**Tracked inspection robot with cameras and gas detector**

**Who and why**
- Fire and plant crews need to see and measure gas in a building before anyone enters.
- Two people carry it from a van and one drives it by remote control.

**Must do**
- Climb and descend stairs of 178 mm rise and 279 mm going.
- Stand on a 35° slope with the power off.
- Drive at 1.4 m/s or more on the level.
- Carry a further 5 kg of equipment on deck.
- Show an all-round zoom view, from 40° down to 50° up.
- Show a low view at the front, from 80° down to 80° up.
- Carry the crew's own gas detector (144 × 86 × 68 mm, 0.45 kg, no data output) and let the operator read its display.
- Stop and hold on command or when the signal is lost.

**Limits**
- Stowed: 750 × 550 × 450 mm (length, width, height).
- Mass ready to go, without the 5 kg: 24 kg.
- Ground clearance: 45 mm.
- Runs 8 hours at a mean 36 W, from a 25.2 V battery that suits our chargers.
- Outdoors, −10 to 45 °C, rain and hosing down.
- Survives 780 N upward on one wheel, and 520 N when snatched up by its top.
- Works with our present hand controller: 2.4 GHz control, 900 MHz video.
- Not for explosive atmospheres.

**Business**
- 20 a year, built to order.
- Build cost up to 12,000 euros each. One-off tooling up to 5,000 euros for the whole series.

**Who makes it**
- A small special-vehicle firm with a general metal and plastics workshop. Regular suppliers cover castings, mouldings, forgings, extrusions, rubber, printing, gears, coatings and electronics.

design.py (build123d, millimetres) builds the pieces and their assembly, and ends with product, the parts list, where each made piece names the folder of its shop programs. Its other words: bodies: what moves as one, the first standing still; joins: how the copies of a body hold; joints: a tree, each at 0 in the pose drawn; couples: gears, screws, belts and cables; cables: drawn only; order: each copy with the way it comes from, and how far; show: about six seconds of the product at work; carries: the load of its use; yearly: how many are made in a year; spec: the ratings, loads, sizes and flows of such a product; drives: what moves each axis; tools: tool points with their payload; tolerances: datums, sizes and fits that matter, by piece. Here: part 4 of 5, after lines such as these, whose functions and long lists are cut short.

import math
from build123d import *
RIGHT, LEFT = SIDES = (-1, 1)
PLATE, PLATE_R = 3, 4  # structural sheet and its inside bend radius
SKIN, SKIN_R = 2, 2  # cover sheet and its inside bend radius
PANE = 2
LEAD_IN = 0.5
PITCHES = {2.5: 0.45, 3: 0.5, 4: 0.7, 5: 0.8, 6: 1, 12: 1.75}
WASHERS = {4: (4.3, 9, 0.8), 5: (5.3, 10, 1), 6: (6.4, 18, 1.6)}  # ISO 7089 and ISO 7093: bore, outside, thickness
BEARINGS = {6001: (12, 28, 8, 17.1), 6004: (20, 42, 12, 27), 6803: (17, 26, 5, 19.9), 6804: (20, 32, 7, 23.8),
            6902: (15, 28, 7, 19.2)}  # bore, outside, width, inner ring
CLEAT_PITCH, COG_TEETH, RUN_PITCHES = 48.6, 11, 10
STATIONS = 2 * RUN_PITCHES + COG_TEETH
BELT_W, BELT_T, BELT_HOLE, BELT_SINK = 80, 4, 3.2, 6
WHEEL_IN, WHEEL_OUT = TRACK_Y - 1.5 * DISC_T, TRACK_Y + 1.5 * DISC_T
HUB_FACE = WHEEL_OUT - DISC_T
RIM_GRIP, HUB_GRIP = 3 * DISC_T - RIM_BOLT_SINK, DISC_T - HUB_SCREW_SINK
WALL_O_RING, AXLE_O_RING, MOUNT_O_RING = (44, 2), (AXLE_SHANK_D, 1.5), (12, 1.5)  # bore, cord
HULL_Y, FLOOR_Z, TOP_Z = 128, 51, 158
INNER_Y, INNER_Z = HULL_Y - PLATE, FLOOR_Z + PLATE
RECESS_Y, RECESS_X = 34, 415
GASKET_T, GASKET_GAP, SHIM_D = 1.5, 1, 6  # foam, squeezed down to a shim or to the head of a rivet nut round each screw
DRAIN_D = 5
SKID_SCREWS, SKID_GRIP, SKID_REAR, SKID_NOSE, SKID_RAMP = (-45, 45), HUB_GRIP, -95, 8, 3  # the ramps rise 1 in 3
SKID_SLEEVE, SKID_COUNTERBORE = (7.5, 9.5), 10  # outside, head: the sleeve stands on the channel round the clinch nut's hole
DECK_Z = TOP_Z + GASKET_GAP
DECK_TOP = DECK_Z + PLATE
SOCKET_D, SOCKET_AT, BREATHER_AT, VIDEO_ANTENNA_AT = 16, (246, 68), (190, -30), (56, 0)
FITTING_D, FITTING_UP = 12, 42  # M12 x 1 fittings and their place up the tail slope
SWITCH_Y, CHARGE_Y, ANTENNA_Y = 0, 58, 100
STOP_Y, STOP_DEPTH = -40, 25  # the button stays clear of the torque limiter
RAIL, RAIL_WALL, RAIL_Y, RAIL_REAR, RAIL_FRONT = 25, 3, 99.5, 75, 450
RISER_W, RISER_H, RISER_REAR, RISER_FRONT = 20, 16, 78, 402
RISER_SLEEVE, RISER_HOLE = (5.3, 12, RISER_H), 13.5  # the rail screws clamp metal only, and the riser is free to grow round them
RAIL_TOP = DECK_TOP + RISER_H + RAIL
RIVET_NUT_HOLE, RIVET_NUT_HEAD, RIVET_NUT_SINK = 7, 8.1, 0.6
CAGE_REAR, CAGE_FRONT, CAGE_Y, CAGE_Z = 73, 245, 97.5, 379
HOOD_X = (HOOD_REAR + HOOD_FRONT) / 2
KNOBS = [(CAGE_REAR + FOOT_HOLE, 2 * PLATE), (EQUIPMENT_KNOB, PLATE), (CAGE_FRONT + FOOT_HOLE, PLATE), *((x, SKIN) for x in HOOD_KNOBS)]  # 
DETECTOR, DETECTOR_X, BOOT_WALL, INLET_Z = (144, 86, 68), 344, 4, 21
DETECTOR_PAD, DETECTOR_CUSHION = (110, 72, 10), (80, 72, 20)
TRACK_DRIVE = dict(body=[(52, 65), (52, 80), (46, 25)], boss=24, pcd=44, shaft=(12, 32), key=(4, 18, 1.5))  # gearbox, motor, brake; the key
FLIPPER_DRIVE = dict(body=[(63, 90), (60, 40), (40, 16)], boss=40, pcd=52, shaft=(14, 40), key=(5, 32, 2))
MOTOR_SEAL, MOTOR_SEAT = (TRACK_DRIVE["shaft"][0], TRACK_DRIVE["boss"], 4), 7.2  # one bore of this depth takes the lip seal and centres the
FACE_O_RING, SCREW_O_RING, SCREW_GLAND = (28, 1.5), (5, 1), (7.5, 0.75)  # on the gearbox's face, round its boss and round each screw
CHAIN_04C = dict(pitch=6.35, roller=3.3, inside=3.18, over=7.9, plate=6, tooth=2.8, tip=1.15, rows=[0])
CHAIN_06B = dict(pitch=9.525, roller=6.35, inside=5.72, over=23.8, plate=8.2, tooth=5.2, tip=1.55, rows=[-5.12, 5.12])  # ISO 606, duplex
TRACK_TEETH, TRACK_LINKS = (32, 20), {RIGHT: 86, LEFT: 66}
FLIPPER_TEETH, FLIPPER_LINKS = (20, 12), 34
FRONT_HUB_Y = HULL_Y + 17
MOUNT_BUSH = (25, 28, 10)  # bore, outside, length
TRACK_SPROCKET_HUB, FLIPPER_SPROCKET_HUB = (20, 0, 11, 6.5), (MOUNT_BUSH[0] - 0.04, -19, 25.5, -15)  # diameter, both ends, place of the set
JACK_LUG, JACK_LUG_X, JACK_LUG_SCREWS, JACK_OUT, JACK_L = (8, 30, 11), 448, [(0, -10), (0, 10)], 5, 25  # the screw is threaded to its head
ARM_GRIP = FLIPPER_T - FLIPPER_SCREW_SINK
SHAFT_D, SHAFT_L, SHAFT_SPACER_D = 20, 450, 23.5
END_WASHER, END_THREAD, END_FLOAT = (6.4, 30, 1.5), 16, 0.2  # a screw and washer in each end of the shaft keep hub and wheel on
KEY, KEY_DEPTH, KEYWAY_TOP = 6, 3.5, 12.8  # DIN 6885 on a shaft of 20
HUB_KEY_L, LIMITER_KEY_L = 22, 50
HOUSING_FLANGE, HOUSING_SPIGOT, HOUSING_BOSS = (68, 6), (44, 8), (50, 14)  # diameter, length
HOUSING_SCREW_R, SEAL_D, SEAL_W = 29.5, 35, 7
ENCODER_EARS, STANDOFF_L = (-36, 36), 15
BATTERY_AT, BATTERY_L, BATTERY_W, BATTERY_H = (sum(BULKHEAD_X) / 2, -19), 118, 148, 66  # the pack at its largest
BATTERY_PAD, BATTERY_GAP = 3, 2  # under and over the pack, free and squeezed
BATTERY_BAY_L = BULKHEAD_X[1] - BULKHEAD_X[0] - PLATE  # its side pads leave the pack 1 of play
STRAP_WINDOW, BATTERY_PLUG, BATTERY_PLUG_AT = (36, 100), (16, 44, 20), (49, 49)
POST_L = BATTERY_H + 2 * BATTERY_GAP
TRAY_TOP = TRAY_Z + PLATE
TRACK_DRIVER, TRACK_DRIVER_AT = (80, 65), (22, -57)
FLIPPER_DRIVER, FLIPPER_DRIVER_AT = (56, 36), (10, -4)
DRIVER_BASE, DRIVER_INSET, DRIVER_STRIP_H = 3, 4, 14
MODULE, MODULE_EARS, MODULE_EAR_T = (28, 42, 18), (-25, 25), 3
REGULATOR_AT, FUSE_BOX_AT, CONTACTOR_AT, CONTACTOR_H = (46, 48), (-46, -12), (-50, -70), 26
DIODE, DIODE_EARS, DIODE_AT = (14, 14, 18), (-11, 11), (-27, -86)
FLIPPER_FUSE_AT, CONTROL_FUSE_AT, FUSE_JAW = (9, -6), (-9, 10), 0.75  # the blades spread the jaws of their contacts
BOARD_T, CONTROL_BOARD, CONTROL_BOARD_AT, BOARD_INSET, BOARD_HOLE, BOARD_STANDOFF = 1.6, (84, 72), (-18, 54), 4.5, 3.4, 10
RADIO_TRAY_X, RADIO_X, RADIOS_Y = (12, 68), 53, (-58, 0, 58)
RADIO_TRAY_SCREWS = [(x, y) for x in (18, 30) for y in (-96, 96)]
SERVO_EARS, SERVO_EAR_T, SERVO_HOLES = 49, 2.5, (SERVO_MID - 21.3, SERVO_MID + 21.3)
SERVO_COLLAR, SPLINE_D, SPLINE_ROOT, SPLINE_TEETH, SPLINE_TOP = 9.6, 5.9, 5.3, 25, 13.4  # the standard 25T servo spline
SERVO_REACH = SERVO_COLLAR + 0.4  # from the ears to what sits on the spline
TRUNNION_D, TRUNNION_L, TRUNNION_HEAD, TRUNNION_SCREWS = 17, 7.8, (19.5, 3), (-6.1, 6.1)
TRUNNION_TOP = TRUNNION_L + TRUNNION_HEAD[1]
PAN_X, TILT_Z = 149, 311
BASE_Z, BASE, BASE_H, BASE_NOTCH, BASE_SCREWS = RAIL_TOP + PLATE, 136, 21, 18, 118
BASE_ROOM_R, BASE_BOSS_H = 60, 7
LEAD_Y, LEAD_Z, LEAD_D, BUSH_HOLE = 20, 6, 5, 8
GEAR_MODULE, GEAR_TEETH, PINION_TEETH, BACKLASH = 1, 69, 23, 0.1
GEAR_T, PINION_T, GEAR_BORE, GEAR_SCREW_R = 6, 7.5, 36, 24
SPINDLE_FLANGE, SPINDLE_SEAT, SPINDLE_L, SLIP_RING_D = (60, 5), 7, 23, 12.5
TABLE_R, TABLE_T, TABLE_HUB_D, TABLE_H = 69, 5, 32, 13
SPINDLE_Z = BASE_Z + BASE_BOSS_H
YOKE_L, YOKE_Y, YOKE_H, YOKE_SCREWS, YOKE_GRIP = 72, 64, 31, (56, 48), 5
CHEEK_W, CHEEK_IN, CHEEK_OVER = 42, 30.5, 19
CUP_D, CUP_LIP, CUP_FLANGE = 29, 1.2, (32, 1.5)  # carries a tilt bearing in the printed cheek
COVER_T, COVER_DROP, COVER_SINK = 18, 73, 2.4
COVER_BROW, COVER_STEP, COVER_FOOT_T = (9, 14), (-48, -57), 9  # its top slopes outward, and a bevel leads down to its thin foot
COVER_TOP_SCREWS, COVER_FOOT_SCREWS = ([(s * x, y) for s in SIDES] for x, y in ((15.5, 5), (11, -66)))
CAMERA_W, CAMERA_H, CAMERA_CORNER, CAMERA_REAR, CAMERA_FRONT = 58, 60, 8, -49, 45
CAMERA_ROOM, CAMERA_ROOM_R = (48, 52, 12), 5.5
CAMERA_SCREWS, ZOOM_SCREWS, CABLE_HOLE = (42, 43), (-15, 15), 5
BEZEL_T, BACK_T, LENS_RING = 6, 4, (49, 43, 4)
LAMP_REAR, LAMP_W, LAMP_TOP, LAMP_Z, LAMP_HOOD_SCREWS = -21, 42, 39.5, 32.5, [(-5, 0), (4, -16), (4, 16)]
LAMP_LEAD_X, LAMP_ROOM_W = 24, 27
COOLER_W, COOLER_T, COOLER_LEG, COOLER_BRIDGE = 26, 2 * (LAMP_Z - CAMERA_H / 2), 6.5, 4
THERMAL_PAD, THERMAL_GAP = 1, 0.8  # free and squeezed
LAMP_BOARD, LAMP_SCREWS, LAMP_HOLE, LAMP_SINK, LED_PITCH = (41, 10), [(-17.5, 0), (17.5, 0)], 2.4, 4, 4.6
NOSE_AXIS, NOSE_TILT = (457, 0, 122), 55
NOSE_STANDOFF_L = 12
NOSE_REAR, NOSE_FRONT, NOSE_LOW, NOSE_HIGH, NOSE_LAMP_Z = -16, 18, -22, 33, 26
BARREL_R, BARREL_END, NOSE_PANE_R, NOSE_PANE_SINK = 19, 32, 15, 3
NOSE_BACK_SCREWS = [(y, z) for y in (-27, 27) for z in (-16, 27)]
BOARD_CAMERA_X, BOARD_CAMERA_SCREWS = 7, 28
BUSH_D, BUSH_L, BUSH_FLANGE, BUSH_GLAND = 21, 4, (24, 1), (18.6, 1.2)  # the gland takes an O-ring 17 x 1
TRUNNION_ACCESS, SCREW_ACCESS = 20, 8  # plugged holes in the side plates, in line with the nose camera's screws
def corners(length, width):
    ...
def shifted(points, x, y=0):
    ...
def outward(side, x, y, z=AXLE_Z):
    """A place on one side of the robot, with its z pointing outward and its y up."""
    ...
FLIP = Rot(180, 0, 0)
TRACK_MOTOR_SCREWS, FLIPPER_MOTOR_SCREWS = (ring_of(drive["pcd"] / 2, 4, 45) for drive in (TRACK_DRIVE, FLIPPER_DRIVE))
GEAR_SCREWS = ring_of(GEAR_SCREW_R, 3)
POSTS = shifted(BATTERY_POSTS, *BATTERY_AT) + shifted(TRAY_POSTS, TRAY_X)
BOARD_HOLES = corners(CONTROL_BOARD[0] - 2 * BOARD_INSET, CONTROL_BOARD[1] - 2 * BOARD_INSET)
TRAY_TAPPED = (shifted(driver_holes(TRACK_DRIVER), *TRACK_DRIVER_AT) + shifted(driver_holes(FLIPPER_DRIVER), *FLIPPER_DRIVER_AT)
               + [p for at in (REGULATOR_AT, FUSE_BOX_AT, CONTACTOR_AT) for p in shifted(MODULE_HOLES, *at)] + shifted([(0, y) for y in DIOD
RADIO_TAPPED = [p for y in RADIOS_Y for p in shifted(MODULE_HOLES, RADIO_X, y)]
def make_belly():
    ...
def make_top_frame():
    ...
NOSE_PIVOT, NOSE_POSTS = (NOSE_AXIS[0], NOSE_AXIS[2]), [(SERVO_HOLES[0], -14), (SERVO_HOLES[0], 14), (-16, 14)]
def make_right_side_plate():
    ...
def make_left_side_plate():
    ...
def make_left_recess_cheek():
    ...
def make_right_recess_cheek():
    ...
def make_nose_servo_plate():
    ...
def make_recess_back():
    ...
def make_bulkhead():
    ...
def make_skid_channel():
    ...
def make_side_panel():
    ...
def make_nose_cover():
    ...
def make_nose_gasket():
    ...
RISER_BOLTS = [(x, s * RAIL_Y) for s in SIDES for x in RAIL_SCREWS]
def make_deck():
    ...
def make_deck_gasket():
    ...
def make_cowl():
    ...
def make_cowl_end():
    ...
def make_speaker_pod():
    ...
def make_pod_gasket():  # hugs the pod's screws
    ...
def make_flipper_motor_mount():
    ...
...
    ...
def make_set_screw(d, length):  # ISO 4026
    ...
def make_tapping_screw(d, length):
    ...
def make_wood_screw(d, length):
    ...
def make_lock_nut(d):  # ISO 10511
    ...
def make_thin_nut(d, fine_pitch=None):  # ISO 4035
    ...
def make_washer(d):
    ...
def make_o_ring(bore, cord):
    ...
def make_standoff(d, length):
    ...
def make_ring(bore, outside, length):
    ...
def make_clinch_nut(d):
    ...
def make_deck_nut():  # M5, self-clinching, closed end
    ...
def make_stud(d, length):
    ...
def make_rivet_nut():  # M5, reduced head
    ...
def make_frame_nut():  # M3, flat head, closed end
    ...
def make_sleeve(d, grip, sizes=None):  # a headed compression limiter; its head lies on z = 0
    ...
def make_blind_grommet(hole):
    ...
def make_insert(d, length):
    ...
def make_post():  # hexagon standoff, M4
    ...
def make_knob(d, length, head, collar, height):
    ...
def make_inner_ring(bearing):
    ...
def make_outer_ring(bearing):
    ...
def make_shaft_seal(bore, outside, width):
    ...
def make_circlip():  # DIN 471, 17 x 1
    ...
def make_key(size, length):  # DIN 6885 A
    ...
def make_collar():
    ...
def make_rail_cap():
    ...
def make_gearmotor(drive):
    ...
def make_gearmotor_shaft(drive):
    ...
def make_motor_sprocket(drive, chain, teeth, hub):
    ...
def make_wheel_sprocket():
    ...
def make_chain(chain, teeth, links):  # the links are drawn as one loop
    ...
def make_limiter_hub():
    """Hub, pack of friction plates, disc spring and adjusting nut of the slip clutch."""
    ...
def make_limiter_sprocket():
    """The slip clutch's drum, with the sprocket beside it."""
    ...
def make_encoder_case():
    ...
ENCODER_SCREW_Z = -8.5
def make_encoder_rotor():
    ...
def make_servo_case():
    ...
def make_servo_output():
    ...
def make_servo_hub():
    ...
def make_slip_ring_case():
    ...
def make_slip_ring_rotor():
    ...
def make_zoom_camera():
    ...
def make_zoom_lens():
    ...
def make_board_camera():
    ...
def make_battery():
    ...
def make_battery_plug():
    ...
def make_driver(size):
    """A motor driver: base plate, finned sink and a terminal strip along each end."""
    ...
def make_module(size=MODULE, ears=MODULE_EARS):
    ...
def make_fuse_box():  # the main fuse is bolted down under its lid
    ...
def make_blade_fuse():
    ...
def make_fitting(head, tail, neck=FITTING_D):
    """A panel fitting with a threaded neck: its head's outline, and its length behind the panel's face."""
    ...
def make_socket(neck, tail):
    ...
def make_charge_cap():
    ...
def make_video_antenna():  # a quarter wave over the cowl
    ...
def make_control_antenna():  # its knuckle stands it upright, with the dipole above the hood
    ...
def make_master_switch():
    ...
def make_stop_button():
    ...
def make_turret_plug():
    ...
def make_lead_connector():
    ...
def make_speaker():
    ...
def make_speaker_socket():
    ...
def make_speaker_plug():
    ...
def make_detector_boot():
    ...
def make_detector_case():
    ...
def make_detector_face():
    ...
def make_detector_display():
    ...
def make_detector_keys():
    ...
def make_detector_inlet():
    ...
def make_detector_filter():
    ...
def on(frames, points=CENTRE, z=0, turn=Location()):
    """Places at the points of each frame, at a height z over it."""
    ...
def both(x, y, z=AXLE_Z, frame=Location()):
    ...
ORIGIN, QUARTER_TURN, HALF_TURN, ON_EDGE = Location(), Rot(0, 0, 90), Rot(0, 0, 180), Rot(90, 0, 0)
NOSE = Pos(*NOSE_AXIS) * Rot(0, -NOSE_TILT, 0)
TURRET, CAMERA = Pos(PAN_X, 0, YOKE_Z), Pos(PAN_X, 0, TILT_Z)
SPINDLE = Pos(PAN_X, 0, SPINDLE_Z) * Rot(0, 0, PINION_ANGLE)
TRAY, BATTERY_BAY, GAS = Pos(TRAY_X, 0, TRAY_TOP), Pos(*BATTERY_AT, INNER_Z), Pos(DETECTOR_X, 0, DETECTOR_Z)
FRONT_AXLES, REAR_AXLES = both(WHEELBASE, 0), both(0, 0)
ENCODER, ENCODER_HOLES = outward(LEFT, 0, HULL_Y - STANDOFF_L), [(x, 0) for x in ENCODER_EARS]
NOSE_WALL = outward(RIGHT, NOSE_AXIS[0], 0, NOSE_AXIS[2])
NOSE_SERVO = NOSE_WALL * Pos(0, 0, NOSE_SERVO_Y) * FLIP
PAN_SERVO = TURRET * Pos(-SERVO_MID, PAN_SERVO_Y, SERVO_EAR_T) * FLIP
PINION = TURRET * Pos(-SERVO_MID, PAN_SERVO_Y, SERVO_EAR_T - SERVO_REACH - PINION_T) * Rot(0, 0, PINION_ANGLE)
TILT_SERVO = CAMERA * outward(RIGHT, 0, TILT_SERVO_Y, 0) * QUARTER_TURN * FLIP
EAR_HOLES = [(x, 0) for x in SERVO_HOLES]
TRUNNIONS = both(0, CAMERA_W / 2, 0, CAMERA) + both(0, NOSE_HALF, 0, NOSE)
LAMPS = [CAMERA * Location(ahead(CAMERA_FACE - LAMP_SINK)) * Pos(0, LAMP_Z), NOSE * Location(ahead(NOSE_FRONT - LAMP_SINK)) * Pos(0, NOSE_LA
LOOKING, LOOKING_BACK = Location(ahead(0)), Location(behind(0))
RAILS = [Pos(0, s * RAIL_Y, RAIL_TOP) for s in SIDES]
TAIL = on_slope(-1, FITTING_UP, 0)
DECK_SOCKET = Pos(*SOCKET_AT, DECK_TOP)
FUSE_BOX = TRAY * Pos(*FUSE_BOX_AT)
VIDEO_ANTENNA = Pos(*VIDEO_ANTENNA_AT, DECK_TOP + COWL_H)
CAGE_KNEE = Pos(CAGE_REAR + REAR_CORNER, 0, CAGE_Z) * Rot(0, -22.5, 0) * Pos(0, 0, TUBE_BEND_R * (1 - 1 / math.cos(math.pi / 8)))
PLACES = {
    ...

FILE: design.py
    "Encoder set screw": on(ENCODER, [(0, SHAFT_D / 2 + 4)], ENCODER_SCREW_Z, Rot(-90, 0, 0)),
    "Encoder standoff": on(ENCODER, ENCODER_HOLES, STANDOFF_L, FLIP),
    "Encoder screw": on(ENCODER, ENCODER_HOLES, -2, FLIP),
    # Supply and electronics
    "Drive battery": on(BATTERY_BAY, z=BATTERY_GAP),
    "Battery plug": on(BATTERY_BAY, [BATTERY_PLUG_AT], BATTERY_GAP + BATTERY_H),
    "Battery pad": [BATTERY_BAY, BATTERY_BAY * Pos(0, 0, POST_L) * FLIP],
    "Battery side pad": [BATTERY_BAY * Pos(s * BATTERY_BAY_L / 2, 0, POST_L / 2) * Rot(0, -90 * s, 0) for s in SIDES],
    "Battery clamp": on(BATTERY_BAY, z=POST_L),
    "Post": on(ORIGIN, POSTS, INNER_Z),
    "Post screw with thread lock": on(ORIGIN, POSTS, TRAY_TOP),
    "Electronics tray": on(TRAY, z=-PLATE),
    "Track driver": on(TRAY, [TRACK_DRIVER_AT]),
    "Flipper driver": on(TRAY, [FLIPPER_DRIVER_AT]),
    "Servo regulator": on(TRAY, [REGULATOR_AT]),
    "Fuse box": [FUSE_BOX],
    "Flipper fuse": on(FUSE_BOX, [FLIPPER_FUSE_AT], MODULE[2]),
    "Control fuse": on(FUSE_BOX, [CONTROL_FUSE_AT], MODULE[2]),
    "Bypass diode": on(TRAY, [DIODE_AT]),
    "Drive contactor": on(TRAY, [CONTACTOR_AT]),
    "Driver screw": on(TRAY, TRAY_TAPPED, DRIVER_BASE),
    "Control board": on(TRAY, [CONTROL_BOARD_AT], BOARD_STANDOFF - PLATE),
    "Board standoff": on(TRAY, shifted(BOARD_HOLES, *CONTROL_BOARD_AT), -PLATE),
    "Board screw": on(TRAY, shifted(BOARD_HOLES, *CONTROL_BOARD_AT), BOARD_STANDOFF - PLATE + BOARD_T),
    "Radio tray": [Pos(0, 0, TOP_Z)],
    "Radio tray screw": on(ORIGIN, RADIO_TRAY_SCREWS, TOP_Z + PLATE),
    "Audio amplifier": [Pos(RADIO_X, RADIOS_Y[0], TOP_Z + PLATE)],
    "Video transmitter": [Pos(RADIO_X, RADIOS_Y[1], TOP_Z + PLATE)],
    "Control receiver": [Pos(RADIO_X, RADIOS_Y[2], TOP_Z + PLATE)],
    "Radio screw": on(ORIGIN, RADIO_TAPPED, TOP_Z + PLATE + MODULE_EAR_T),
    **dict.fromkeys(("Charge socket", "Charge cap"), on(TAIL, [(0, CHARGE_Y)])),
    "Control antenna": on(TAIL, [(0, ANTENNA_Y)]),
    "Video antenna": [VIDEO_ANTENNA],
    "Master switch": on(TAIL, [(0, SWITCH_Y)], -PLATE),
    "Stop button": on(TAIL, [(0, STOP_Y)]),
    "Deck socket": [DECK_SOCKET],
    "Turret plug": [DECK_SOCKET],
    "Breather": [Pos(*BREATHER_AT, DECK_TOP)],
    "Fitting nut": on(TAIL, [(0, CHARGE_Y), (0, ANTENNA_Y)], -PLATE, FLIP) + on(TAIL, [(0, SWITCH_Y)]) + on(ORIGIN, [BREATHER_AT], DECK_Z, FLIP)
    + on(VIDEO_ANTENNA, z=-SKIN, turn=FLIP),
    "Socket nut": on(DECK_SOCKET, z=-PLATE, turn=FLIP) + on(TAIL, [(0, STOP_Y)], -PLATE, FLIP),
    # Rails, cage and detector
    "Rail riser": on(RAILS, z=-RAIL - RISER_H),
    "Riser sleeve": on(ORIGIN, RISER_BOLTS, DECK_TOP),
    "Rail": on(RAILS, z=-RAIL / 2),
    "Rail cap": on(RAILS, [(RAIL_FRONT, 0)], -RAIL / 2, LOOKING),
    "Rail screw with thread lock": on(ORIGIN, RISER_BOLTS, RAIL_TOP - RAIL + RAIL_WALL),
    "Deck nut": on(ORIGIN, RISER_BOLTS, DECK_Z, FLIP),
    "Rivet nut": on(RAILS, [(x, 0) for x, _ in KNOBS], -RIVET_NUT_SINK),
    "Hand knob": [rail * Pos(x, 0, grip) for rail in RAILS for x, grip in KNOBS[1:2] + KNOBS[3:]],
    "Cage washer": [rail * Pos(x, 0, grip) for rail in RAILS for x, grip in KNOBS[:3:2]],
    "Cage screw with thread lock": [rail * Pos(x, 0, grip + WASHERS[5][2]) for rail in RAILS for x, grip in KNOBS[:3:2]],
    "Equipment plate": [Pos(0, 0, RAIL_TOP)],
    "Plate nut": on(ORIGIN, TURRET_BOLTS, RAIL_TOP, FLIP),
    "Cage hoop": [Pos(CAGE_REAR, s * CAGE_Y, CAGE_FOOT_Z) for s in SIDES],
    "Cage crossbar": [CAGE_KNEE * LOOKING],
    "Cage foot": on(RAILS, [(CAGE_REAR, 0)], PLATE) + on(RAILS, [(CAGE_FRONT, 0)]),
    "Detector hood": [Pos(HOOD_X, 0, RAIL_TOP)],
    "Detector pad": [Pos(DETECTOR_X, 0, DECK_TOP)],
    "Detector cushion": both(DETECTOR_X, DETECTOR[1] / 2, DECK_TOP + DETECTOR_CUSHION[1] / 2),
    "Detector boot": [GAS],
    "Detector case": [GAS],
    **dict.fromkeys(("Detector face", "Detector display", "Detector keys"), on(GAS, z=DETECTOR[2] - BOOT_WALL - 1)),
    **dict.fromkeys(("Detector inlet", "Detector filter"), on(GAS, [(DETECTOR[0] / 2, 0)], INLET_Z, LOOKING)),
    # Turret
    "Turret base": [Pos(PAN_X, 0, BASE_Z)],
    "Turret knob": on(ORIGIN, TURRET_BOLTS, BASE_Z + PLATE),
    "Lead connector": [Pos(PAN_X + BASE / 2, LEAD_Y, BASE_Z + LEAD_Z) * LOOKING],
    "Pan spindle": [SPINDLE],
    "Pan gear": on(SPINDLE, z=SPINDLE_FLANGE[1]),
    "Spindle screw with thread lock": on(SPINDLE, GEAR_SCREWS, -BASE_BOSS_H, FLIP),
    "Pan bearing spacer": on(SPINDLE, z=SPINDLE_SEAT + BEARINGS[6803][2]),
    "Pan circlip": [TURRET],
    **dict.fromkeys(("Slip ring", "Slip ring rotor"), [Pos(PAN_X, 0, SPINDLE_Z + SPINDLE_L)]),
    "Turntable": [TURRET],
    "Pan servo": [PAN_SERVO],
    "Pan servo output": on(PINION, z=PINION_T + SERVO_REACH, turn=FLIP),
    "Pan pinion": [PINION],
    "Pinion screw with thread lock": [PINION * FLIP],
    "Servo screw": on([PAN_SERVO, NOSE_SERVO], EAR_HOLES, turn=FLIP),
    "Yoke": [TURRET],
    "Tilt bearing cup": both(0, CHEEK_IN, 0, CAMERA),
    "Yoke screw": on(TURRET, corners(*YOKE_SCREWS), YOKE_GRIP),
    "Cheek cover": both(0, YOKE_Y, 0, CAMERA),
    "Cheek screw": on(both(0, YOKE_Y, 0, CAMERA), COVER_TOP_SCREWS, COVER_T - COVER_SINK),
    "Cheek foot screw": on(both(0, YOKE_Y, 0, CAMERA), COVER_FOOT_SCREWS, COVER_FOOT_T - COVER_SINK),
    "Tilt servo": [TILT_SERVO, NOSE_SERVO],
    "Tilt servo output": on(TRUNNIONS[::2], z=TRUNNION_TOP + SERVO_REACH, turn=FLIP),
    "Tilt servo screw": on(TILT_SERVO, EAR_HOLES, SERVO_EAR_T),
    "Drive trunnion": TRUNNIONS[::2],
    "Servo hub": on(TRUNNIONS[::2], z=TRUNNION_L),
    "Trunnion": TRUNNIONS[1::2],
    "Trunnion screw with thread lock": on(TRUNNIONS, TRUNNION_HOLES, TRUNNION_TOP - TRUNNION_SINK[1]),
    # Top camera
    **dict.fromkeys(("Camera housing", "Camera bezel", "Zoom camera"), [CAMERA]),
    "Zoom lens": on(CAMERA * LOOKING, z=CAMERA_FRONT - 2),
    "Zoom screw": on(CAMERA, [(x, 0) for x in ZOOM_SCREWS], -CAMERA_H / 2, FLIP),
    "Lens ring": on(CAMERA * LOOKING, z=CAMERA_FACE - LENS_RING[2]),
    "Camera window": on(CAMERA * LOOKING, z=CAMERA_FACE),
    "Window screw": on(CAMERA * LOOKING, corners(*CAMERA_SCREWS), CAMERA_FACE + PANE),
    "Camera back": on(CAMERA * LOOKING_BACK, z=-CAMERA_REAR),
    "Camera screw": on(CAMERA * LOOKING_BACK, corners(*CAMERA_SCREWS), BACK_T - CAMERA_REAR) + on(CAMERA, LAMP_HOOD_SCREWS, LAMP_TOP),
    "Cable bush": [CAMERA * outward(LEFT, 0, CAMERA_W / 2 - CAMERA_WALL, 0), CAMERA * Pos(LAMP_LEAD_X, 0, CAMERA_H / 2 - CAMERA_WALL),
                   TRUNNIONS[3] * Pos(0, 0, TRUNNION_TOP - LEAD_IN - CAMERA_WALL)],
    "Lamp board": LAMPS,
    "Lamp heat sink": on(LAMPS, [(0, -COOLER_T / 2)], -THERMAL_GAP, Rot(-90, 0, 0)),
    "Thermal pad": on(LAMPS, COOLER_LEGS),
    "Lamp screw": on(LAMPS, LAMP_SCREWS, BOARD_T),
    # Nose camera
    "Nose camera shell": [NOSE],
    "Nose camera back": on(NOSE * LOOKING_BACK, z=-NOSE_REAR),
    "Nose back screw": on(NOSE * LOOKING_BACK, NOSE_BACK_SCREWS, SKIN - NOSE_REAR),
    "Board camera": on(NOSE * LOOKING, z=BOARD_CAMERA_X),
    "Board camera screw": on(NOSE * LOOKING, corners(BOARD_CAMERA_SCREWS, BOARD_CAMERA_SCREWS), BOARD_CAMERA_X - BOARD_T, FLIP),
    "Nose window": on(NOSE * LOOKING, z=BARREL_END - NOSE_PANE_SINK),
    "Lamp window": on(LAMPS[1], z=LAMP_SINK),
    "Shell insert": on(TRUNNIONS[2:], TRUNNION_HOLES),
    "Nose bush": both(NOSE_AXIS[0], RECESS_Y, NOSE_AXIS[2]),
    "Nose O-ring": both(NOSE_AXIS[0], RECESS_Y + BUSH_L - BUSH_GLAND[1] / 2, NOSE_AXIS[2]),
    "Nose standoff": on(NOSE_WALL, NOSE_POSTS, RECESS_Y),
    "Nose servo plate": on(NOSE_WALL, z=RECESS_Y + NOSE_STANDOFF_L),
    "Servo plate screw": on(NOSE_WALL, NOSE_POSTS, RECESS_Y + NOSE_STANDOFF_L + PLATE),
}
BEARING_PLACES = {
    "Front bearing": on(FRONT_AXLES, z=HUB_FACE - BEARINGS[6001][2]),
    "Root bearing": on(FRONT_AXLES, z=FRONT_HUB_Y - HUB_PILOT_L + BEARINGS[6001][2] - BEARINGS[6902][2]),
    "Rear bearing": [axle * Pos(0, 0, y) for axle in REAR_AXLES for y in (WHEEL_IN, HUB_FACE - BEARINGS[6804][2])],
    "Shaft bearing": on(REAR_AXLES, z=HULL_Y + HOUSING_BOSS[1] - BEARINGS[6004][2]),
    "Pan bearing": [TURRET * Pos(0, 0, -z) for z in (TABLE_H, BEARINGS[6803][2])],
    "Tilt bearing": both(0, CHEEK_IN + CUP_LIP, 0, CAMERA),
}
PLACES.update({f"{name} {ring} ring": places for name, places in BEARING_PLACES.items() for ring in ("inner", "outer")})


def copies(name, piece):
    return [place * piece for place in PLACES[name]]


FASTENERS = {name: standard for standard, names in {
    "ISO4762 M3x8": ["Encoder screw", "Driver screw", "Board screw", "Radio tray screw", "Radio screw", "Servo screw", "Servo plate screw"],
    "ISO4762 M3x10": ["Yoke screw"],
    "ISO4762 M4x12": ["Housing screw with thread lock", "Post screw with thread lock"],
    "ISO4762 M4x16": ["Skid screw with thread lock"],
    "ISO4762 M4x40": ["Rim bolt"],
    "ISO4762 M5x20": ["Arm screw with thread lock", "Cage screw with thread lock"],
    f"ISO4762 M5x{JACK_L}": ["Rail screw with thread lock", "Jack screw with thread lock"],
    "ISO4762 M6x14": ["Mount screw with thread lock"],
    "ISO4017 M5x20": ["Track motor screw with thread lock"],
    "ISO7380 M2.5x14": ["Trunnion screw with thread lock"],
    "ISO7380 M3x8": ["Panel screw", "Pinion screw with thread lock"],
    "ISO7380 M3x16": ["Window screw"],
    "ISO7380 M4x12": ["Sprocket screw with thread lock"],
    "ISO7380 M4x16": ["Lug screw with thread lock"],
    "ISO7380 M4x20": ["Hub screw with thread lock"],
    "ISO7380 M5x12": ["Motor screw with thread lock"],
    "ISO7380 M6x12": ["End screw with thread lock"],
    "ISO10642 M3x8": ["Zoom screw"],
    "ISO10642 M3x12": ["Deck screw", "Camera screw"],
    "ISO10642 M3x20": ["Spindle screw with thread lock"],
    "ISO4026 M4x4": ["Sprocket set screw with thread lock", "Encoder set screw"],
    "ISO4026 M5x6": ["Shaft set screw with thread lock"],
    "TAPPING 2.2x6.5": ["Lamp screw", "Nose back screw", "Board camera screw"],
    "TAPPING 2.9x9.5": ["Pod screw", "Tilt servo screw"],
    "TAPPING 2.9x16": ["Cheek foot screw"],
    "TAPPING 2.9x25": ["Cheek screw"],
    "WOOD 3x12": ["Belt screw"],
    "STUD M4x12": ["Floor stud"],
    f"STANDOFF M3x{STANDOFF_L}": ["Encoder standoff"],
    f"STANDOFF M3x{BOARD_STANDOFF}": ["Board standoff"],
    f"STANDOFF M3x{NOSE_STANDOFF_L}": ["Nose standoff"],
    "CLINCH M3": ["Radio tray nut"],
    "CLINCH M4": ["Skid nut", "Housing nut", "Lug nut", "Plate nut"],
    "ISO10511 M4": ["Rim nut"],
    "ISO10511 M12": ["Axle nut"],
    "ISO4035 M12x1": ["Fitting nut"],
    "ISO4035 M16x1.5": ["Socket nut"],
    "ISO7089 M4": ["Rim washer"],
    "ISO7089 M5": ["Motor washer", "Cage washer"],
    f"ORING {TRUNNION_D}x1": ["Nose O-ring"],
    "ORING {}x{}".format(*WALL_O_RING): ["Wall O-ring"],
    "ORING {}x{}".format(*AXLE_O_RING): ["Axle O-ring"],
    "ORING {}x{}".format(*MOUNT_O_RING): ["Mount O-ring"],
    "ORING {}x{}".format(*FACE_O_RING): ["Motor face O-ring"],
    "ORING {}x{}".format(*SCREW_O_RING): ["Motor screw O-ring"],
    "INSERT M2.5x4": ["Shell insert"],
}.items() for name in names}
STANDARDS = {
    "ISO4762": make_cap_screw, "ISO7380": make_button_screw, "ISO10642": make_flat_screw, "ISO4026": make_set_screw, "TAPPING": make_tapping_screw, "WOOD": make_wood_screw,
    "STUD": make_stud, "STANDOFF": make_standoff, "CLINCH": make_clinch_nut, "ISO10511": make_lock_nut, "ISO4035": make_thin_nut, "ISO7089": make_washer, "INSERT": make_insert,
    "ISO4017": make_hexagon_screw, "ORING": make_o_ring,
}


def fasteners(name):
    standard, sizes = FASTENERS[name].split()
    return copies(name, STANDARDS[standard](*map(float, sizes.lstrip("M").split("x"))))


if __name__ == "__main__":
    assembly = Compound(children=[
        *copies("Belly", make_belly()),  # Belly
        *copies("Top frame", make_top_frame()),  # Top frame
        *copies("Right side plate", make_right_side_plate()),  # Right side plate
        *copies("Left side plate", make_left_side_plate()),  # Left side plate
        *copies("Right recess cheek", make_right_recess_cheek()),  # Right recess cheek
        *copies("Left recess cheek", make_left_recess_cheek()),  # Left recess cheek
        *copies("Recess back", make_recess_back()),  # Recess back
        *copies("Bulkhead", make_bulkhead()),  # Bulkhead
        *copies("Skid channel", make_skid_channel()),  # Skid channel
        *copies("Side panel", make_side_panel()),  # Side panel
        *copies("Nose gasket", make_nose_gasket()),  # Nose gasket
        *copies("Nose cover", make_nose_cover()),  # Nose cover
        *copies("Deck gasket", make_deck_gasket()),  # Deck gasket
        *copies("Deck", make_deck()),  # Deck
        *copies("Cowl", make_cowl()),  # Cowl
        *copies("Cowl end", make_cowl_end()),  # Cowl end
        *copies("Speaker pod", make_speaker_pod()),  # Speaker pod
        *copies("Pod gasket", make_pod_gasket()),  # Pod gasket
        *copies("Track belt", make_track_belt()),  # Track belt
        *copies("Guide block", make_guide_block()),  # Guide block
        *copies("Inner disc", make_inner_disc()),  # Inner disc
        *copies("Cog disc", make_cog_disc()),  # Cog disc
        *copies("Outer disc", make_outer_disc()),  # Outer disc
        *copies("Front hub", make_front_hub()),  # Front hub
        *copies("Rear hub", make_rear_hub()),  # Rear hub
        *copies("Stub axle", make_stub_axle()),  # Stub axle
        *copies("Axle spacer", make_axle_spacer()),  # Axle spacer
        *copies("Rear bearing spacer", make_rear_bearing_spacer()),  # Rear bearing spacer
        *copies("Pan bearing spacer", make_pan_bearing_spacer()),  # Pan bearing spacer
        *copies("Axle plate", make_axle_plate()),  # Axle plate
        *copies("Axle seal plate", make_axle_seal_plate()),  # Axle seal plate
        *copies("Motor plate", make_motor_plate()),  # Motor plate
        *copies("Jack lug", make_jack_lug()),  # Jack lug
        *copies("Lower skid", make_lower_skid()),  # Lower skid
        *copies("Upper skid", make_upper_skid()),  # Upper skid
        *copies("Motor gasket", make_motor_gasket()),  # Motor gasket
        *copies("Flipper arm", make_flipper_arm()),  # Flipper arm
        *copies("Flipper hub", make_flipper_hub()),  # Flipper hub
        *copies("Flipper shaft", make_flipper_shaft()),  # Flipper shaft
        *copies("Shaft spacer", make_shaft_spacer()),  # Shaft spacer
        *copies("Bearing shield", make_bearing_shield()),  # Bearing shield
        *copies("Bearing housing", make_bearing_housing()),  # Bearing housing
        *copies("Flipper motor mount", make_flipper_motor_mount()),  # Flipper motor mount
        *copies("Battery pad", make_battery_pad()),  # Battery pad
        *copies("Battery side pad", make_battery_side_pad()),  # Battery side pad
        *copies("Battery clamp", make_battery_clamp()),  # Battery clamp
        *copies("Electronics tray", make_electronics_tray()),  # Electronics tray
        *copies("Control board", make_control_board()),  # Control board
        *copies("Radio tray", make_radio_tray()),  # Radio tray
        *copies("Rail riser", make_rail_riser()),  # Rail riser
        *copies("Rail", make_rail()),  # Rail
        *copies("Equipment plate", make_equipment_plate()),  # Equipment plate
        *copies("Cage hoop", make_cage_hoop()),  # Cage hoop
        *copies("Cage crossbar", make_cage_crossbar()),  # Cage crossbar
        *copies("Cage foot", make_cage_foot()),  # Cage foot
        *copies("Detector hood", make_detector_hood()),  # Detector hood
        *copies("Detector pad", make_detector_pad()),  # Detector pad
        *copies("Detector cushion", make_detector_cushion()),  # Detector cushion
        *copies("Turret base", make_turret_base()),  # Turret base
        *copies("Pan spindle", make_pan_spindle()),  # Pan spindle
        *copies("Pan gear", make_pan_gear()),  # Pan gear
        *copies("Turntable", make_turntable()),  # Turntable
        *copies("Pan pinion", make_pan_pinion()),  # Pan pinion
        *copies("Yoke", make_yoke()),  # Yoke
        *copies("Tilt bearing cup", make_tilt_bearing_cup()),  # Tilt bearing cup
        *copies("Cheek cover", make_cheek_cover()),  # Cheek cover
        *copies("Trunnion", make_trunnion()),  # Trunnion
        *copies("Drive trunnion", make_drive_trunnion()),  # Drive trunnion
        *copies("Camera housing", make_camera_housing()),  # Camera housing
        *copies("Camera bezel", make_camera_bezel()),  # Camera bezel
        *copies("Lens ring", make_lens_ring()),  # Lens ring
        *copies("Camera window", make_camera_window()),  # Camera window
        *copies("Camera back", make_camera_back()),  # Camera back
        *copies("Lamp board", make_lamp_board()),  # Lamp board
        *copies("Lamp heat sink", make_lamp_heat_sink()),  # Lamp heat sink
        *copies("Thermal pad", make_thermal_pad()),  # Thermal pad
        *copies("Nose camera shell", make_nose_camera_shell()),  # Nose camera shell
        *copies("Nose camera back", make_nose_camera_back()),  # Nose camera back
        *copies("Nose window", make_nose_window()),  # Nose window
        *copies("Lamp window", make_lamp_window()),  # Lamp window
        *copies("Nose bush", make_nose_bush()),  # Nose bush
        *copies("Nose servo plate", make_nose_servo_plate()),  # Nose servo plate
        *copies("Track motor", make_gearmotor(TRACK_DRIVE)),  # Track motor
        *copies("Track motor shaft", make_gearmotor_shaft(TRACK_DRIVE)),  # Track motor shaft

        *copies("Flipper motor", make_gearmotor(FLIPPER_DRIVE)),  # Flipper motor
        *copies("Flipper motor shaft", make_gearmotor_shaft(FLIPPER_DRIVE)),  # Flipper motor shaft
        *copies("Track motor sprocket", make_motor_sprocket(TRACK_DRIVE, CHAIN_04C, TRACK_TEETH[1], TRACK_SPROCKET_HUB)),  # Track motor sprocket
        *copies("Flipper motor sprocket", make_motor_sprocket(FLIPPER_DRIVE, CHAIN_06B, FLIPPER_TEETH[1], FLIPPER_SPROCKET_HUB)),  # Flipper motor sprocket
        *copies("Wheel sprocket", make_wheel_sprocket()),  # Wheel sprocket
        *copies("Right chain", make_chain(CHAIN_04C, TRACK_TEETH, TRACK_LINKS[RIGHT])),  # Right chain
        *copies("Left chain", make_chain(CHAIN_04C, TRACK_TEETH, TRACK_LINKS[LEFT])),  # Left chain
        *copies("Flipper chain", make_chain(CHAIN_06B, FLIPPER_TEETH, FLIPPER_LINKS)),  # Flipper chain
        *copies("Torque limiter", make_limiter_hub()),  # Torque limiter
        *copies("Limiter sprocket", make_limiter_sprocket()),  # Limiter sprocket
        *copies("Flipper encoder", make_encoder_case()),  # Flipper encoder
        *copies("Flipper encoder rotor", make_encoder_rotor()),  # Flipper encoder rotor
        *copies("Hub key", make_key(KEY, HUB_KEY_L)),  # Hub key
        *copies("Limiter key", make_key(KEY, LIMITER_KEY_L)),  # Limiter key
        *copies("Track motor key", make_key(*TRACK_DRIVE["key"][:2])),  # Track motor key
        *copies("Flipper motor key", make_key(*FLIPPER_DRIVE["key"][:2])),  # Flipper motor key
        *copies("Shaft seal", make_shaft_seal(SHAFT_D, SEAL_D, SEAL_W)),  # Shaft seal
        *copies("Motor shaft seal", make_shaft_seal(*MOTOR_SEAL)),  # Motor shaft seal
        *copies("Sprocket bush", make_ring(*MOUNT_BUSH)),  # Sprocket bush
        *copies("Mount washer", make_washer(6)),  # Mount washer
        *copies("Gasket shim", make_ring(3.1, SHIM_D, GASKET_GAP)),  # Gasket shim
        *copies("Axle collar", make_collar()),  # Axle collar
        *copies("Pan circlip", make_circlip()),  # Pan circlip
        *copies("Front bearing inner ring", make_inner_ring(6001)),  # Front bearing inner ring
        *copies("Front bearing outer ring", make_outer_ring(6001)),  # Front bearing outer ring
        *copies("Root bearing inner ring", make_inner_ring(6902)),  # Root bearing inner ring
        *copies("Root bearing outer ring", make_outer_ring(6902)),  # Root bearing outer ring
        *copies("Rear bearing inner ring", make_inner_ring(6804)),  # Rear bearing inner ring
        *copies("Rear bearing outer ring", make_outer_ring(6804)),  # Rear bearing outer ring
        *copies("Shaft bearing inner ring", make_inner_ring(6004)),  # Shaft bearing inner ring
        *copies("Shaft bearing outer ring", make_outer_ring(6004)),  # Shaft bearing outer ring
        *copies("Pan bearing inner ring", make_inner_ring(6803)),  # Pan bearing inner ring
        *copies("Pan bearing outer ring", make_outer_ring(6803)),  # Pan bearing outer ring
        *copies("Tilt bearing inner ring", make_inner_ring(6803)),  # Tilt bearing inner ring
        *copies("Tilt bearing outer ring", make_outer_ring(6803)),  # Tilt bearing outer ring
        *copies("Pan servo", make_servo_case()),  # Pan servo
        *copies("Pan servo output", make_servo_output()),  # Pan servo output
        *copies("Tilt servo", make_servo_case()),  # Tilt servo
        *copies("Tilt servo output", make_servo_output()),  # Tilt servo output
        *copies("Servo hub", make_servo_hub()),  # Servo hub
        *copies("Slip ring", make_slip_ring_case()),  # Slip ring
        *copies("Slip ring rotor", make_slip_ring_rotor()),  # Slip ring rotor
        *copies("Zoom camera", make_zoom_camera()),  # Zoom camera
        *copies("Zoom lens", make_zoom_lens()),  # Zoom lens
        *copies("Board camera", make_board_camera()),  # Board camera
        *copies("Speaker", make_speaker()),  # Speaker
        *copies("Speaker socket", make_speaker_socket()),  # Speaker socket
        *copies("Speaker plug", make_speaker_plug()),  # Speaker plug
        *copies("Drive battery", make_battery()),  # Drive battery
        *copies("Battery plug", make_battery_plug()),  # Battery plug
        *copies("Track driver", make_driver(TRACK_DRIVER)),  # Track driver
        *copies("Flipper driver", make_driver(FLIPPER_DRIVER)),  # Flipper driver
        *copies("Servo regulator", make_module()),  # Servo regulator
        *copies("Audio amplifier", make_module()),  # Audio amplifier
        *copies("Video transmitter", make_module()),  # Video transmitter
        *copies("Control receiver", make_module()),  # Control receiver
        *copies("Fuse box", make_fuse_box()),  # Fuse box
        *copies("Flipper fuse", make_blade_fuse()),  # Flipper fuse
        *copies("Control fuse", make_blade_fuse()),  # Control fuse
        *copies("Bypass diode", make_module(DIODE, DIODE_EARS)),  # Bypass diode
        *copies("Drive contactor", make_module((*MODULE[:2], CONTACTOR_H))),  # Drive contactor
        *copies("Breather", make_fitting([(8.5, 0), (8.5, 2), (7.5, 2), (7.5, 6)], 12)),  # Breather
        *copies("Charge socket", make_socket(FITTING_D, 18)),  # Charge socket
        *copies("Charge cap", make_charge_cap()),  # Charge cap
        *copies("Deck socket", make_socket(SOCKET_D, 14)),  # Deck socket
        *copies("Control antenna", make_control_antenna()),  # Control antenna
        *copies("Video antenna", make_video_antenna()),  # Video antenna
        *copies("Master switch", make_master_switch()),  # Master switch
        *copies("Stop button", make_stop_button()),  # Stop button
        *copies("Turret plug", make_turret_plug()),  # Turret plug
        *copies("Lead connector", make_lead_connector()),  # Lead connector
        *copies("Cable bush", make_ring(3, CABLE_HOLE, CAMERA_WALL)),  # Cable bush
        *copies("Rail cap", make_rail_cap()),  # Rail cap
        *copies("Detector boot", make_detector_boot()),  # Detector boot
        *copies("Detector case", make_detector_case()),  # Detector case
        *copies("Detector face", make_detector_face()),  # Detector face
        *copies("Detector display", make_detector_display()),  # Detector display
        *copies("Detector keys", make_detector_keys()),  # Detector keys
        *copies("Detector inlet", make_detector_inlet()),  # Detector inlet
        *copies("Detector filter", make_detector_filter()),  # Detector filter
        *copies("Hand knob", make_knob(5, 20, 20, 4, 10)),  # Hand knob
        *copies("Turret knob", make_knob(4, 10, 13, 2, 6.5)),  # Turret knob
        *copies("Post", make_post()),  # Post
        *copies("Rivet nut", make_rivet_nut()),  # Rivet nut
        *copies("Frame nut", make_frame_nut()),  # Frame nut
        *copies("Deck nut", make_deck_nut()),  # Deck nut
        *copies("Rim sleeve", make_sleeve(4, RIM_GRIP)),  # Rim sleeve
        *copies("Hub sleeve", make_sleeve(4, HUB_GRIP)),  # Hub sleeve
        *copies("Skid sleeve", make_sleeve(4, SKID_GRIP, SKID_SLEEVE)),  # Skid sleeve
        *copies("Arm sleeve", make_sleeve(5, ARM_GRIP)),  # Arm sleeve
        *copies("Riser sleeve", make_ring(*RISER_SLEEVE)),  # Riser sleeve
        *copies("End washer", make_ring(*END_WASHER)),  # End washer
        *copies("Trunnion access plug", make_blind_grommet(TRUNNION_ACCESS)),  # Trunnion access plug
        *copies("Screw access plug", make_blind_grommet(SCREW_ACCESS)),  # Screw access plug
        *copies("Nose cover screw", make_button_screw(3, 8)),  # Nose cover screw
        *copies("Drain screw", make_button_screw(DRAIN_D, 6)),  # Drain screw
        *fasteners("Belt screw"),  # Belt screw
        *fasteners("Panel screw"),  # Panel screw
        *fasteners("Deck screw"),  # Deck screw
        *fasteners("Pod screw"),  # Pod screw
        *fasteners("Rim bolt"),  # Rim bolt
        *fasteners("Hub screw with thread lock"),  # Hub screw with thread lock
        *fasteners("Lug screw with thread lock"),  # Lug screw with thread lock
        *fasteners("Mount screw with thread lock"),  # Mount screw with thread lock
        *fasteners("Track motor screw with thread lock"),  # Track motor screw with thread lock
        *fasteners("Jack screw with thread lock"),  # Jack screw with thread lock
        *fasteners("Skid screw with thread lock"),  # Skid screw with thread lock
        *fasteners("Motor screw with thread lock"),  # Motor screw with thread lock
        *fasteners("Sprocket set screw with thread lock"),  # Sprocket set screw with thread lock
        *fasteners("Sprocket screw with thread lock"),  # Sprocket screw with thread lock
        *fasteners("Arm screw with thread lock"),  # Arm screw with thread lock
        *fasteners("Shaft set screw with thread lock"),  # Shaft set screw with thread lock
        *fasteners("Housing screw with thread lock"),  # Housing screw with thread lock
        *fasteners("Encoder screw"),  # Encoder screw
        *fasteners("Encoder set screw"),  # Encoder set screw
        *fasteners("Post screw with thread lock"),  # Post screw with thread lock
        *fasteners("Driver screw"),  # Driver screw
        *fasteners("Board screw"),  # Board screw
        *fasteners("Radio tray screw"),  # Radio tray screw
        *fasteners("Radio screw"),  # Radio screw
        *fasteners("Rail screw with thread lock"),  # Rail screw with thread lock
        *fasteners("Cage screw with thread lock"),  # Cage screw with thread lock
        *fasteners("Spindle screw with thread lock"),  # Spindle screw with thread lock
        *fasteners("Pinion screw with thread lock"),  # Pinion screw with thread lock
        *fasteners("Servo screw"),  # Servo screw
        *fasteners("Yoke screw"),  # Yoke screw
        *fasteners("Cheek screw"),  # Cheek screw
        *fasteners("Cheek foot screw"),  # Cheek foot screw
        *fasteners("Tilt servo screw"),  # Tilt servo screw
        *fasteners("Trunnion screw with thread lock"),  # Trunnion screw with thread lock
        *fasteners("Zoom screw"),  # Zoom screw
        *fasteners("Window screw"),  # Window screw
        *fasteners("Camera screw"),  # Camera screw
        *fasteners("Lamp screw"),  # Lamp screw
        *fasteners("Nose back screw"),  # Nose back screw
        *fasteners("Board camera screw"),  # Board camera screw
        *fasteners("Servo plate screw"),  # Servo plate screw
        *fasteners("Floor stud"),  # Floor stud
        *fasteners("Encoder standoff"),  # Encoder standoff
        *fasteners("Board standoff"),  # Board standoff
        *fasteners("Nose standoff"),  # Nose standoff
        *fasteners("Radio tray nut"),  # Radio tray nut
        *fasteners("Skid nut"),  # Skid nut
        *fasteners("Housing nut"),  # Housing nut
        *fasteners("Lug nut"),  # Lug nut
        *fasteners("Plate nut"),  # Plate nut
        *fasteners("Rim nut"),  # Rim nut
        *fasteners("Axle nut"),  # Axle nut
        *fasteners("Fitting nut"),  # Fitting nut
        *fasteners("Motor washer"),  # Motor washer
        *fasteners("Cage washer"),  # Cage washer
        *fasteners("Nose O-ring"),  # Nose O-ring
        *fasteners("Wall O-ring"),  # Wall O-ring
        *fasteners("Axle O-ring"),  # Axle O-ring
        *fasteners("Mount O-ring"),  # Mount O-ring
        *fasteners("Motor face O-ring"),  # Motor face O-ring
        *fasteners("Motor screw O-ring"),  # Motor screw O-ring
        *fasteners("Rim washer"),  # Rim washer
        *fasteners("Socket nut"),  # Socket nut
        *fasteners("End screw with thread lock"),  # End screw with thread lock
        *fasteners("Shell insert"),  # Shell insert
    ])


# ================================================================ The product

def each(*names):
    return [f"{name}-{k + 1}" for name in names for k in range(len(PLACES[name]))]


def share(k, parts, *names):
    """The k-th of so many equal shares of each piece's copies."""
    return [copy for name in names for n in [len(PLACES[name]) // parts] for copy in each(name)[k * n:(k + 1) * n]]


def place_of(copy):
    name, _, number = copy.rpartition("-")
    return PLACES[name][int(number) - 1]


def spot(place, x=0, y=0, z=0):
    return [round(v, 3) for v in (place * Pos(x, y, z)).position]


def made(material, finish, *names):
    return {name: {"folder": name.lower().replace(" ", "_"), "material": material, "finish": finish} for name in names}


def bought(what, material, finish, grams, threads=()):
    return {"bought": what, "material": material, "finish": finish, "grams": grams, **({"threads": list(threads)} if threads else {})}


def thread(male, d, top, bottom, at=(0, 0), pitch=None):
    return {"male": male, "d": d, "pitch": pitch or PITCHES[d], "from": [*at, top], "to": [*at, bottom]}


def joined(kind, hosts, guests):
    """Joins the guests to the hosts, in equal shares."""
    return [[guest, hosts[k * len(hosts) // len(guests)], kind] for k, guest in enumerate(guests)]


def put(what, way=None, travel=150):
    return {"put": what if isinstance(what, list) else [what], **({"from": list(way), "travel": travel} if way else {})}


def steer(what, *path):
    return {"put": what if isinstance(what, list) else [what], "path": [list(move) for move in path]}


def axial(what, travel=30, sign=1):
    """Steps that bring each copy in along its own axis."""
    ways = {}
    for copy in what:
        ways.setdefault(tuple(round(sign * v, 5) for v in place_of(copy).z_axis.direction), []).append(copy)
    return [put(group, way, travel) for way, group in ways.items()]


def group(name, *steps):
    return {"group": name, "steps": list(steps)}


ABOVE, BELOW, FRONT, BACK = (0, 0, 1), (0, 0, -1), (1, 0, 0), (-1, 0, 0)
HANDS = [(0, RIGHT, "right"), (1, LEFT, "left")]
RED, BLACK, SHEET, BAR = "#8f1522 paint", "#1c1c1d plastic", "aluminium 5052-H32", "aluminium 6061-T6"
TRACK_MOTOR = ("planetary gear motor 52 mm, brushless, 24 V 180 W, 15:1, 280 rpm, 4.8 N m, 9 A, gearbox rated 15 N m, keyed shaft in two ball bearings, "
               "with Hall sensors, winding thermistor and a spring-applied brake of 0.5 N m on the rotor")
ARM_MOTOR = ("planetary gear motor 63 mm, brushless, 24 V 100 W, 250:1, 15 rpm, 47 N m, 5 A, gearbox rated 60 N m, keyed shaft, "
             "with Hall sensors, winding thermistor and a spring-applied brake of 0.3 N m on the rotor")
SLIP_CLUTCH = "multi-plate friction torque limiter 68 mm, set to 90 N m, bore 20, with sprocket 06B-2 of 20 teeth"
BELTING = (f"cleated positive-drive belting {BELT_W} x {BELT_T}, nitrile on two polyester plies (800 N at 1 % stretch), with bonded polyurethane teeth of 95 Shore A, "
           f"{STATIONS} pitches of {CLEAT_PITCH}, punched, with a laced splice")
PACK = ("lithium-ion battery pack 25.2 V 16 Ah, 7S4P of 21700 power cells, with protection board for 60 A, thermistor, "
        "fused charge port behind a blocking diode, pull strap and keyed plug")
CHARGE_CONNECTOR = "sealed charge socket M12 x 1, 4 pins (plus, minus, thermistor), 5 A, with screw cap"
ANGLE_SENSOR = "hollow-shaft absolute magnetic encoder, bore 20, 5 V"
MULTI_TURN_SERVO = "servo 35 x 15, metal gears, 3.5 turns with potentiometer, 6 V, 1 N m"
PLAIN_SERVO = "servo 35 x 15, metal gears, 200 deg with potentiometer, 6 V, 1 N m"
DECK_CONNECTOR = "sealed circular connector M16, 12 pins of 3 A, keyed: panel socket and cable plug"
SPEAKER_CONNECTOR = "sealed circular connector M5, 2 pins of 1 A, keyed: potted panel socket with O-ring and leads, and angled cable plug"
CAPSULE = "capsule slip ring 12.5 mm, 12 ways, 2 A"
ZOOM = "zoom block camera, 27 x optical, 12 V 4 W"
GAS_DETECTOR = "handheld five-gas detector with pump, rubber boot and inlet filter"
NECK = thread(True, FITTING_D, 0, -11, pitch=1)
DETECTOR_PARTS = each(*(f"Detector {part}" for part in ("boot", "case", "face", "display", "keys", "inlet", "filter")))

PIECES = {
    **made(SHEET, RED, "Belly", "Top frame", "Right side plate", "Left side plate", "Right recess cheek", "Left recess cheek", "Recess back", "Bulkhead", "Skid channel",
           "Side panel", "Nose cover", "Deck", "Cowl", "Cowl end", "Equipment plate", "Detector hood"),
    **made(SHEET, "black anodised", "Axle plate", "Nose camera back"),
    **made(SHEET, "aluminium", "Motor plate", "Battery clamp", "Electronics tray", "Radio tray", "Nose servo plate", "Lamp heat sink"),
    **made(BAR, "aluminium", "Rail", "Flipper motor mount", "Rear bearing spacer", "Pan bearing spacer", "Pan spindle", "Pan gear", "Lens ring",
           "Camera housing"),
    **made(BAR, "black anodised", "Front hub", "Rear hub", "Axle spacer", "Shaft spacer", "Bearing housing", "Turntable", "Tilt bearing cup", "Nose bush", "Jack lug",
           "Axle seal plate", "Bearing shield"),
    **made("structural steel S355", "#232323 paint", "Cage hoop", "Cage crossbar", "Cage foot"),
    **made("aluminium 7075-T6", "black anodised", "Flipper hub"),
    **made("stainless steel 420", "stainless steel", "Flipper shaft"),
    **made("alloy steel 42CrMo4", "zinc steel", "Stub axle"),  # bar that is sold quenched and tempered
    **made("HDPE", "#2c2f2e plastic", "Guide block", "Inner disc", "Cog disc", "Outer disc", "Lower skid", "Upper skid", "Flipper arm"),
    **made("HDPE", BLACK, "Rail riser"),
    **made("acetal (POM)", BLACK, "Trunnion", "Drive trunnion"),
    **made("PA12", BLACK, "Speaker pod", "Turret base", "Yoke", "Cheek cover", "Camera bezel", "Camera back", "Nose camera shell"),
    **made("acrylic", "clear", "Camera window", "Nose window", "Lamp window"),
    **made("rubber NBR", "black rubber", "Motor gasket"),
    **made("rubber EPDM", "black rubber", "Pod gasket"),
    **made("foam", "black foam", "Deck gasket", "Nose gasket", "Battery pad", "Battery side pad", "Detector pad", "Detector cushion"),  # closed-cell EPDM sponge
    **made("FR4", "green", "Control board"),
    **made("FR4", "black", "Lamp board"),
    **{name: {"bought": standard} for name, standard in FASTENERS.items()},
    **{f"{name} bearing {ring} ring": {"bought": f"BEARING {size}"} for ring in ("inner", "outer")
       for name, size in (("Front", 6001), ("Root", 6902), ("Rear", 6804), ("Shaft", 6004), ("Pan", 6803), ("Tilt", 6803))},
    "Track belt": bought(BELTING, "rubber NBR", "#34322f rubber", 700),
    "Track motor": bought(TRACK_MOTOR, "steel", "zinc steel", 1590, [thread(False, 5, 0, -10, p) for p in TRACK_MOTOR_SCREWS]),
    "Track motor shaft": bought(TRACK_MOTOR, "steel C45", "steel", 36),
    "Flipper motor": bought(ARM_MOTOR, "steel", "zinc steel", 1840, [thread(False, 5, 0, -10, p) for p in FLIPPER_MOTOR_SCREWS]),
    "Flipper motor shaft": bought(ARM_MOTOR, "steel C45", "steel", 56),
    "Track motor sprocket": bought("sprocket 04C-1, 20 teeth, bore 12, keyway 4", "steel C45", "blackened steel", 39),
    "Flipper motor sprocket": bought("sprocket 06B-2, 12 teeth, hardened, bore 14, keyway 5, hub ground to 25 f7", "steel C45", "blackened steel", 145),
    "Wheel sprocket": bought("plate sprocket 04C-1, 32 teeth, bore 32, four bolt holes", "steel C45", "blackened steel", 51),
    "Right chain": bought(f"roller chain 04C-1, simplex, {TRACK_LINKS[RIGHT]} pitches", "steel", "blackened steel", 82),
    "Left chain": bought(f"roller chain 04C-1, simplex, {TRACK_LINKS[LEFT]} pitches", "steel", "blackened steel", 63),
    "Flipper chain": bought(f"roller chain 06B-2, duplex, {FLIPPER_LINKS} pitches", "steel", "blackened steel", 250),
    "Torque limiter": bought(SLIP_CLUTCH, "steel", "blackened steel", 480),
    "Limiter sprocket": bought(SLIP_CLUTCH, "steel C45", "steel", 410),
    "Flipper encoder": bought(ANGLE_SENSOR, "pa6, glass-filled", "black plastic", 22),
    "Flipper encoder rotor": bought(ANGLE_SENSOR, "aluminium", "aluminium", 14),
    "Hub key": bought(f"parallel key DIN6885 A 6 x 6 x {HUB_KEY_L}, steel C45", "steel C45", "bright steel", 5.9),
    "Limiter key": bought(f"parallel key DIN6885 A 6 x 6 x {LIMITER_KEY_L}, steel C45", "steel C45", "bright steel", 13.8),
    "Track motor key": bought("parallel key DIN6885 A {0} x {0} x {1}, steel C45".format(*TRACK_DRIVE["key"]), "steel C45", "bright steel", 2.2),
    "Flipper motor key": bought("parallel key DIN6885 A {0} x {0} x {1}, steel C45".format(*FLIPPER_DRIVE["key"]), "steel C45", "bright steel", 6.1),
    "Sprocket bush": bought("wrapped composite bush {} x {} x {}".format(*MOUNT_BUSH), "mild steel strip with sintered bronze and PTFE lining", "tin-plated steel", 9.4),
    "Mount washer": bought("large or penny washer ISO7093 M6, 18 x 1.6, zinc steel", "mild steel", "zinc steel", 2.79),
    "Gasket shim": bought("shim ring 3 x 6 x 1, stainless steel, DIN 988", "stainless steel", "stainless steel", 0.16),
    "Shaft seal": bought("rotary shaft seal 20 x 35 x 7, type A, nbr", "rubber", "black rubber", 10),
    "Motor shaft seal": bought("rotary shaft seal {} x {} x {}, type A, nbr, stainless spring".format(*MOTOR_SEAL), "rubber", "black rubber", 3),
    "Axle collar": bought("clamp shaft collar 12 x 26 x 10, with its screw", "steel", "blackened steel", 30),
    "Pan circlip": bought("shaft circlip DIN 471 17 x 1, groove 16.2 x 1.1", "spring steel", "blackened spring steel", 0.83),
    "Pan servo": bought(MULTI_TURN_SERVO, "pa6, glass-filled", "black plastic", 36),
    "Pan servo output": bought(MULTI_TURN_SERVO, "steel", "steel", 1.2, [thread(False, 3, SPLINE_TOP, SPLINE_TOP - 5)]),
    "Tilt servo": bought(PLAIN_SERVO, "pa6, glass-filled", "black plastic", 34),
    "Tilt servo output": bought(PLAIN_SERVO, "steel", "steel", 1.2),
    "Servo hub": bought("round servo hub, 25T spline, aluminium, 19.5 across", "aluminium", "aluminium", 2),
    "Pan pinion": bought(f"servo spur gear, module {GEAR_MODULE}, {PINION_TEETH} teeth, 25T spline, acetal", "acetal (POM)", BLACK, 4),
    "Slip ring": bought(CAPSULE, "ABS", "black plastic", 7),
    "Slip ring rotor": bought(CAPSULE, "ABS", "black plastic", 0.4),
    "Zoom camera": bought(ZOOM, "ABS", "dark grey plastic", 210, [thread(False, 3, -CAMERA_ROOM[1] / 2, 5 - CAMERA_ROOM[1] / 2, (x, 0)) for x in ZOOM_SCREWS]),
    "Zoom lens": bought(ZOOM, "glass", "clear", 4),
    "Board camera": bought("board camera 33 x 33 with M12 wide-angle lens, 12 V 1.5 W", "FR4", "dark grey plastic", 20),
    "Speaker": bought("splash-proof voice speaker with Mylar cone, 28 across, 8 ohm 0.5 W", "zinc steel", "black", 5.5),
    "Drive battery": bought(PACK, "cells in PVC wrap", "#2456a8 plastic", 2050),
    "Battery plug": bought(PACK, "pa6", "yellow plastic", 20),
    "Track driver": bought("dual brushless motor driver 24 V 2 x 25 A, limited to 18 A each and to 9 A on a hot winding, with Hall, thermistor and enable inputs "
                           "and separately fed brake outputs, regenerative, stops on loss of signal", "aluminium", "black anodised", 130),
    "Flipper driver": bought("brushless motor driver 24 V 10 A, limited to 5.6 A, with Hall, thermistor, position and enable inputs "
                             "and a separately fed brake output, regenerative, stops on loss of signal", "aluminium", "black anodised", 40),
    "Servo regulator": bought("step-down regulator module 18-36 V to 6 V, 8 A", "aluminium", "black anodised", 45),
    "Audio amplifier": bought("audio amplifier module 0.5 W, 12 V", "ABS", "dark grey plastic", 25),
    "Video transmitter": bought("video transmitter 900 MHz, 12 V 4 W, with low-pass filter, for an external antenna", "aluminium", "aluminium", 40),
    "Control receiver": bought("radio control receiver 2.4 GHz, 10 channels with failsafe and a voice channel, 5 V, for an external antenna", "ABS", "dark grey plastic", 18),
    "Fuse box": bought("fuse box 32 V with a bolt-down MIDI fuse 50 A and two separate ways for mini blade fuses", "pa6", "black plastic", 32),
    "Flipper fuse": bought("mini blade fuse 10 A 32 V, ISO 8820-3", "pa6", "red plastic", 0.6),
    "Control fuse": bought("mini blade fuse 5 A 32 V, ISO 8820-3", "pa6", "#c8965a plastic", 0.6),
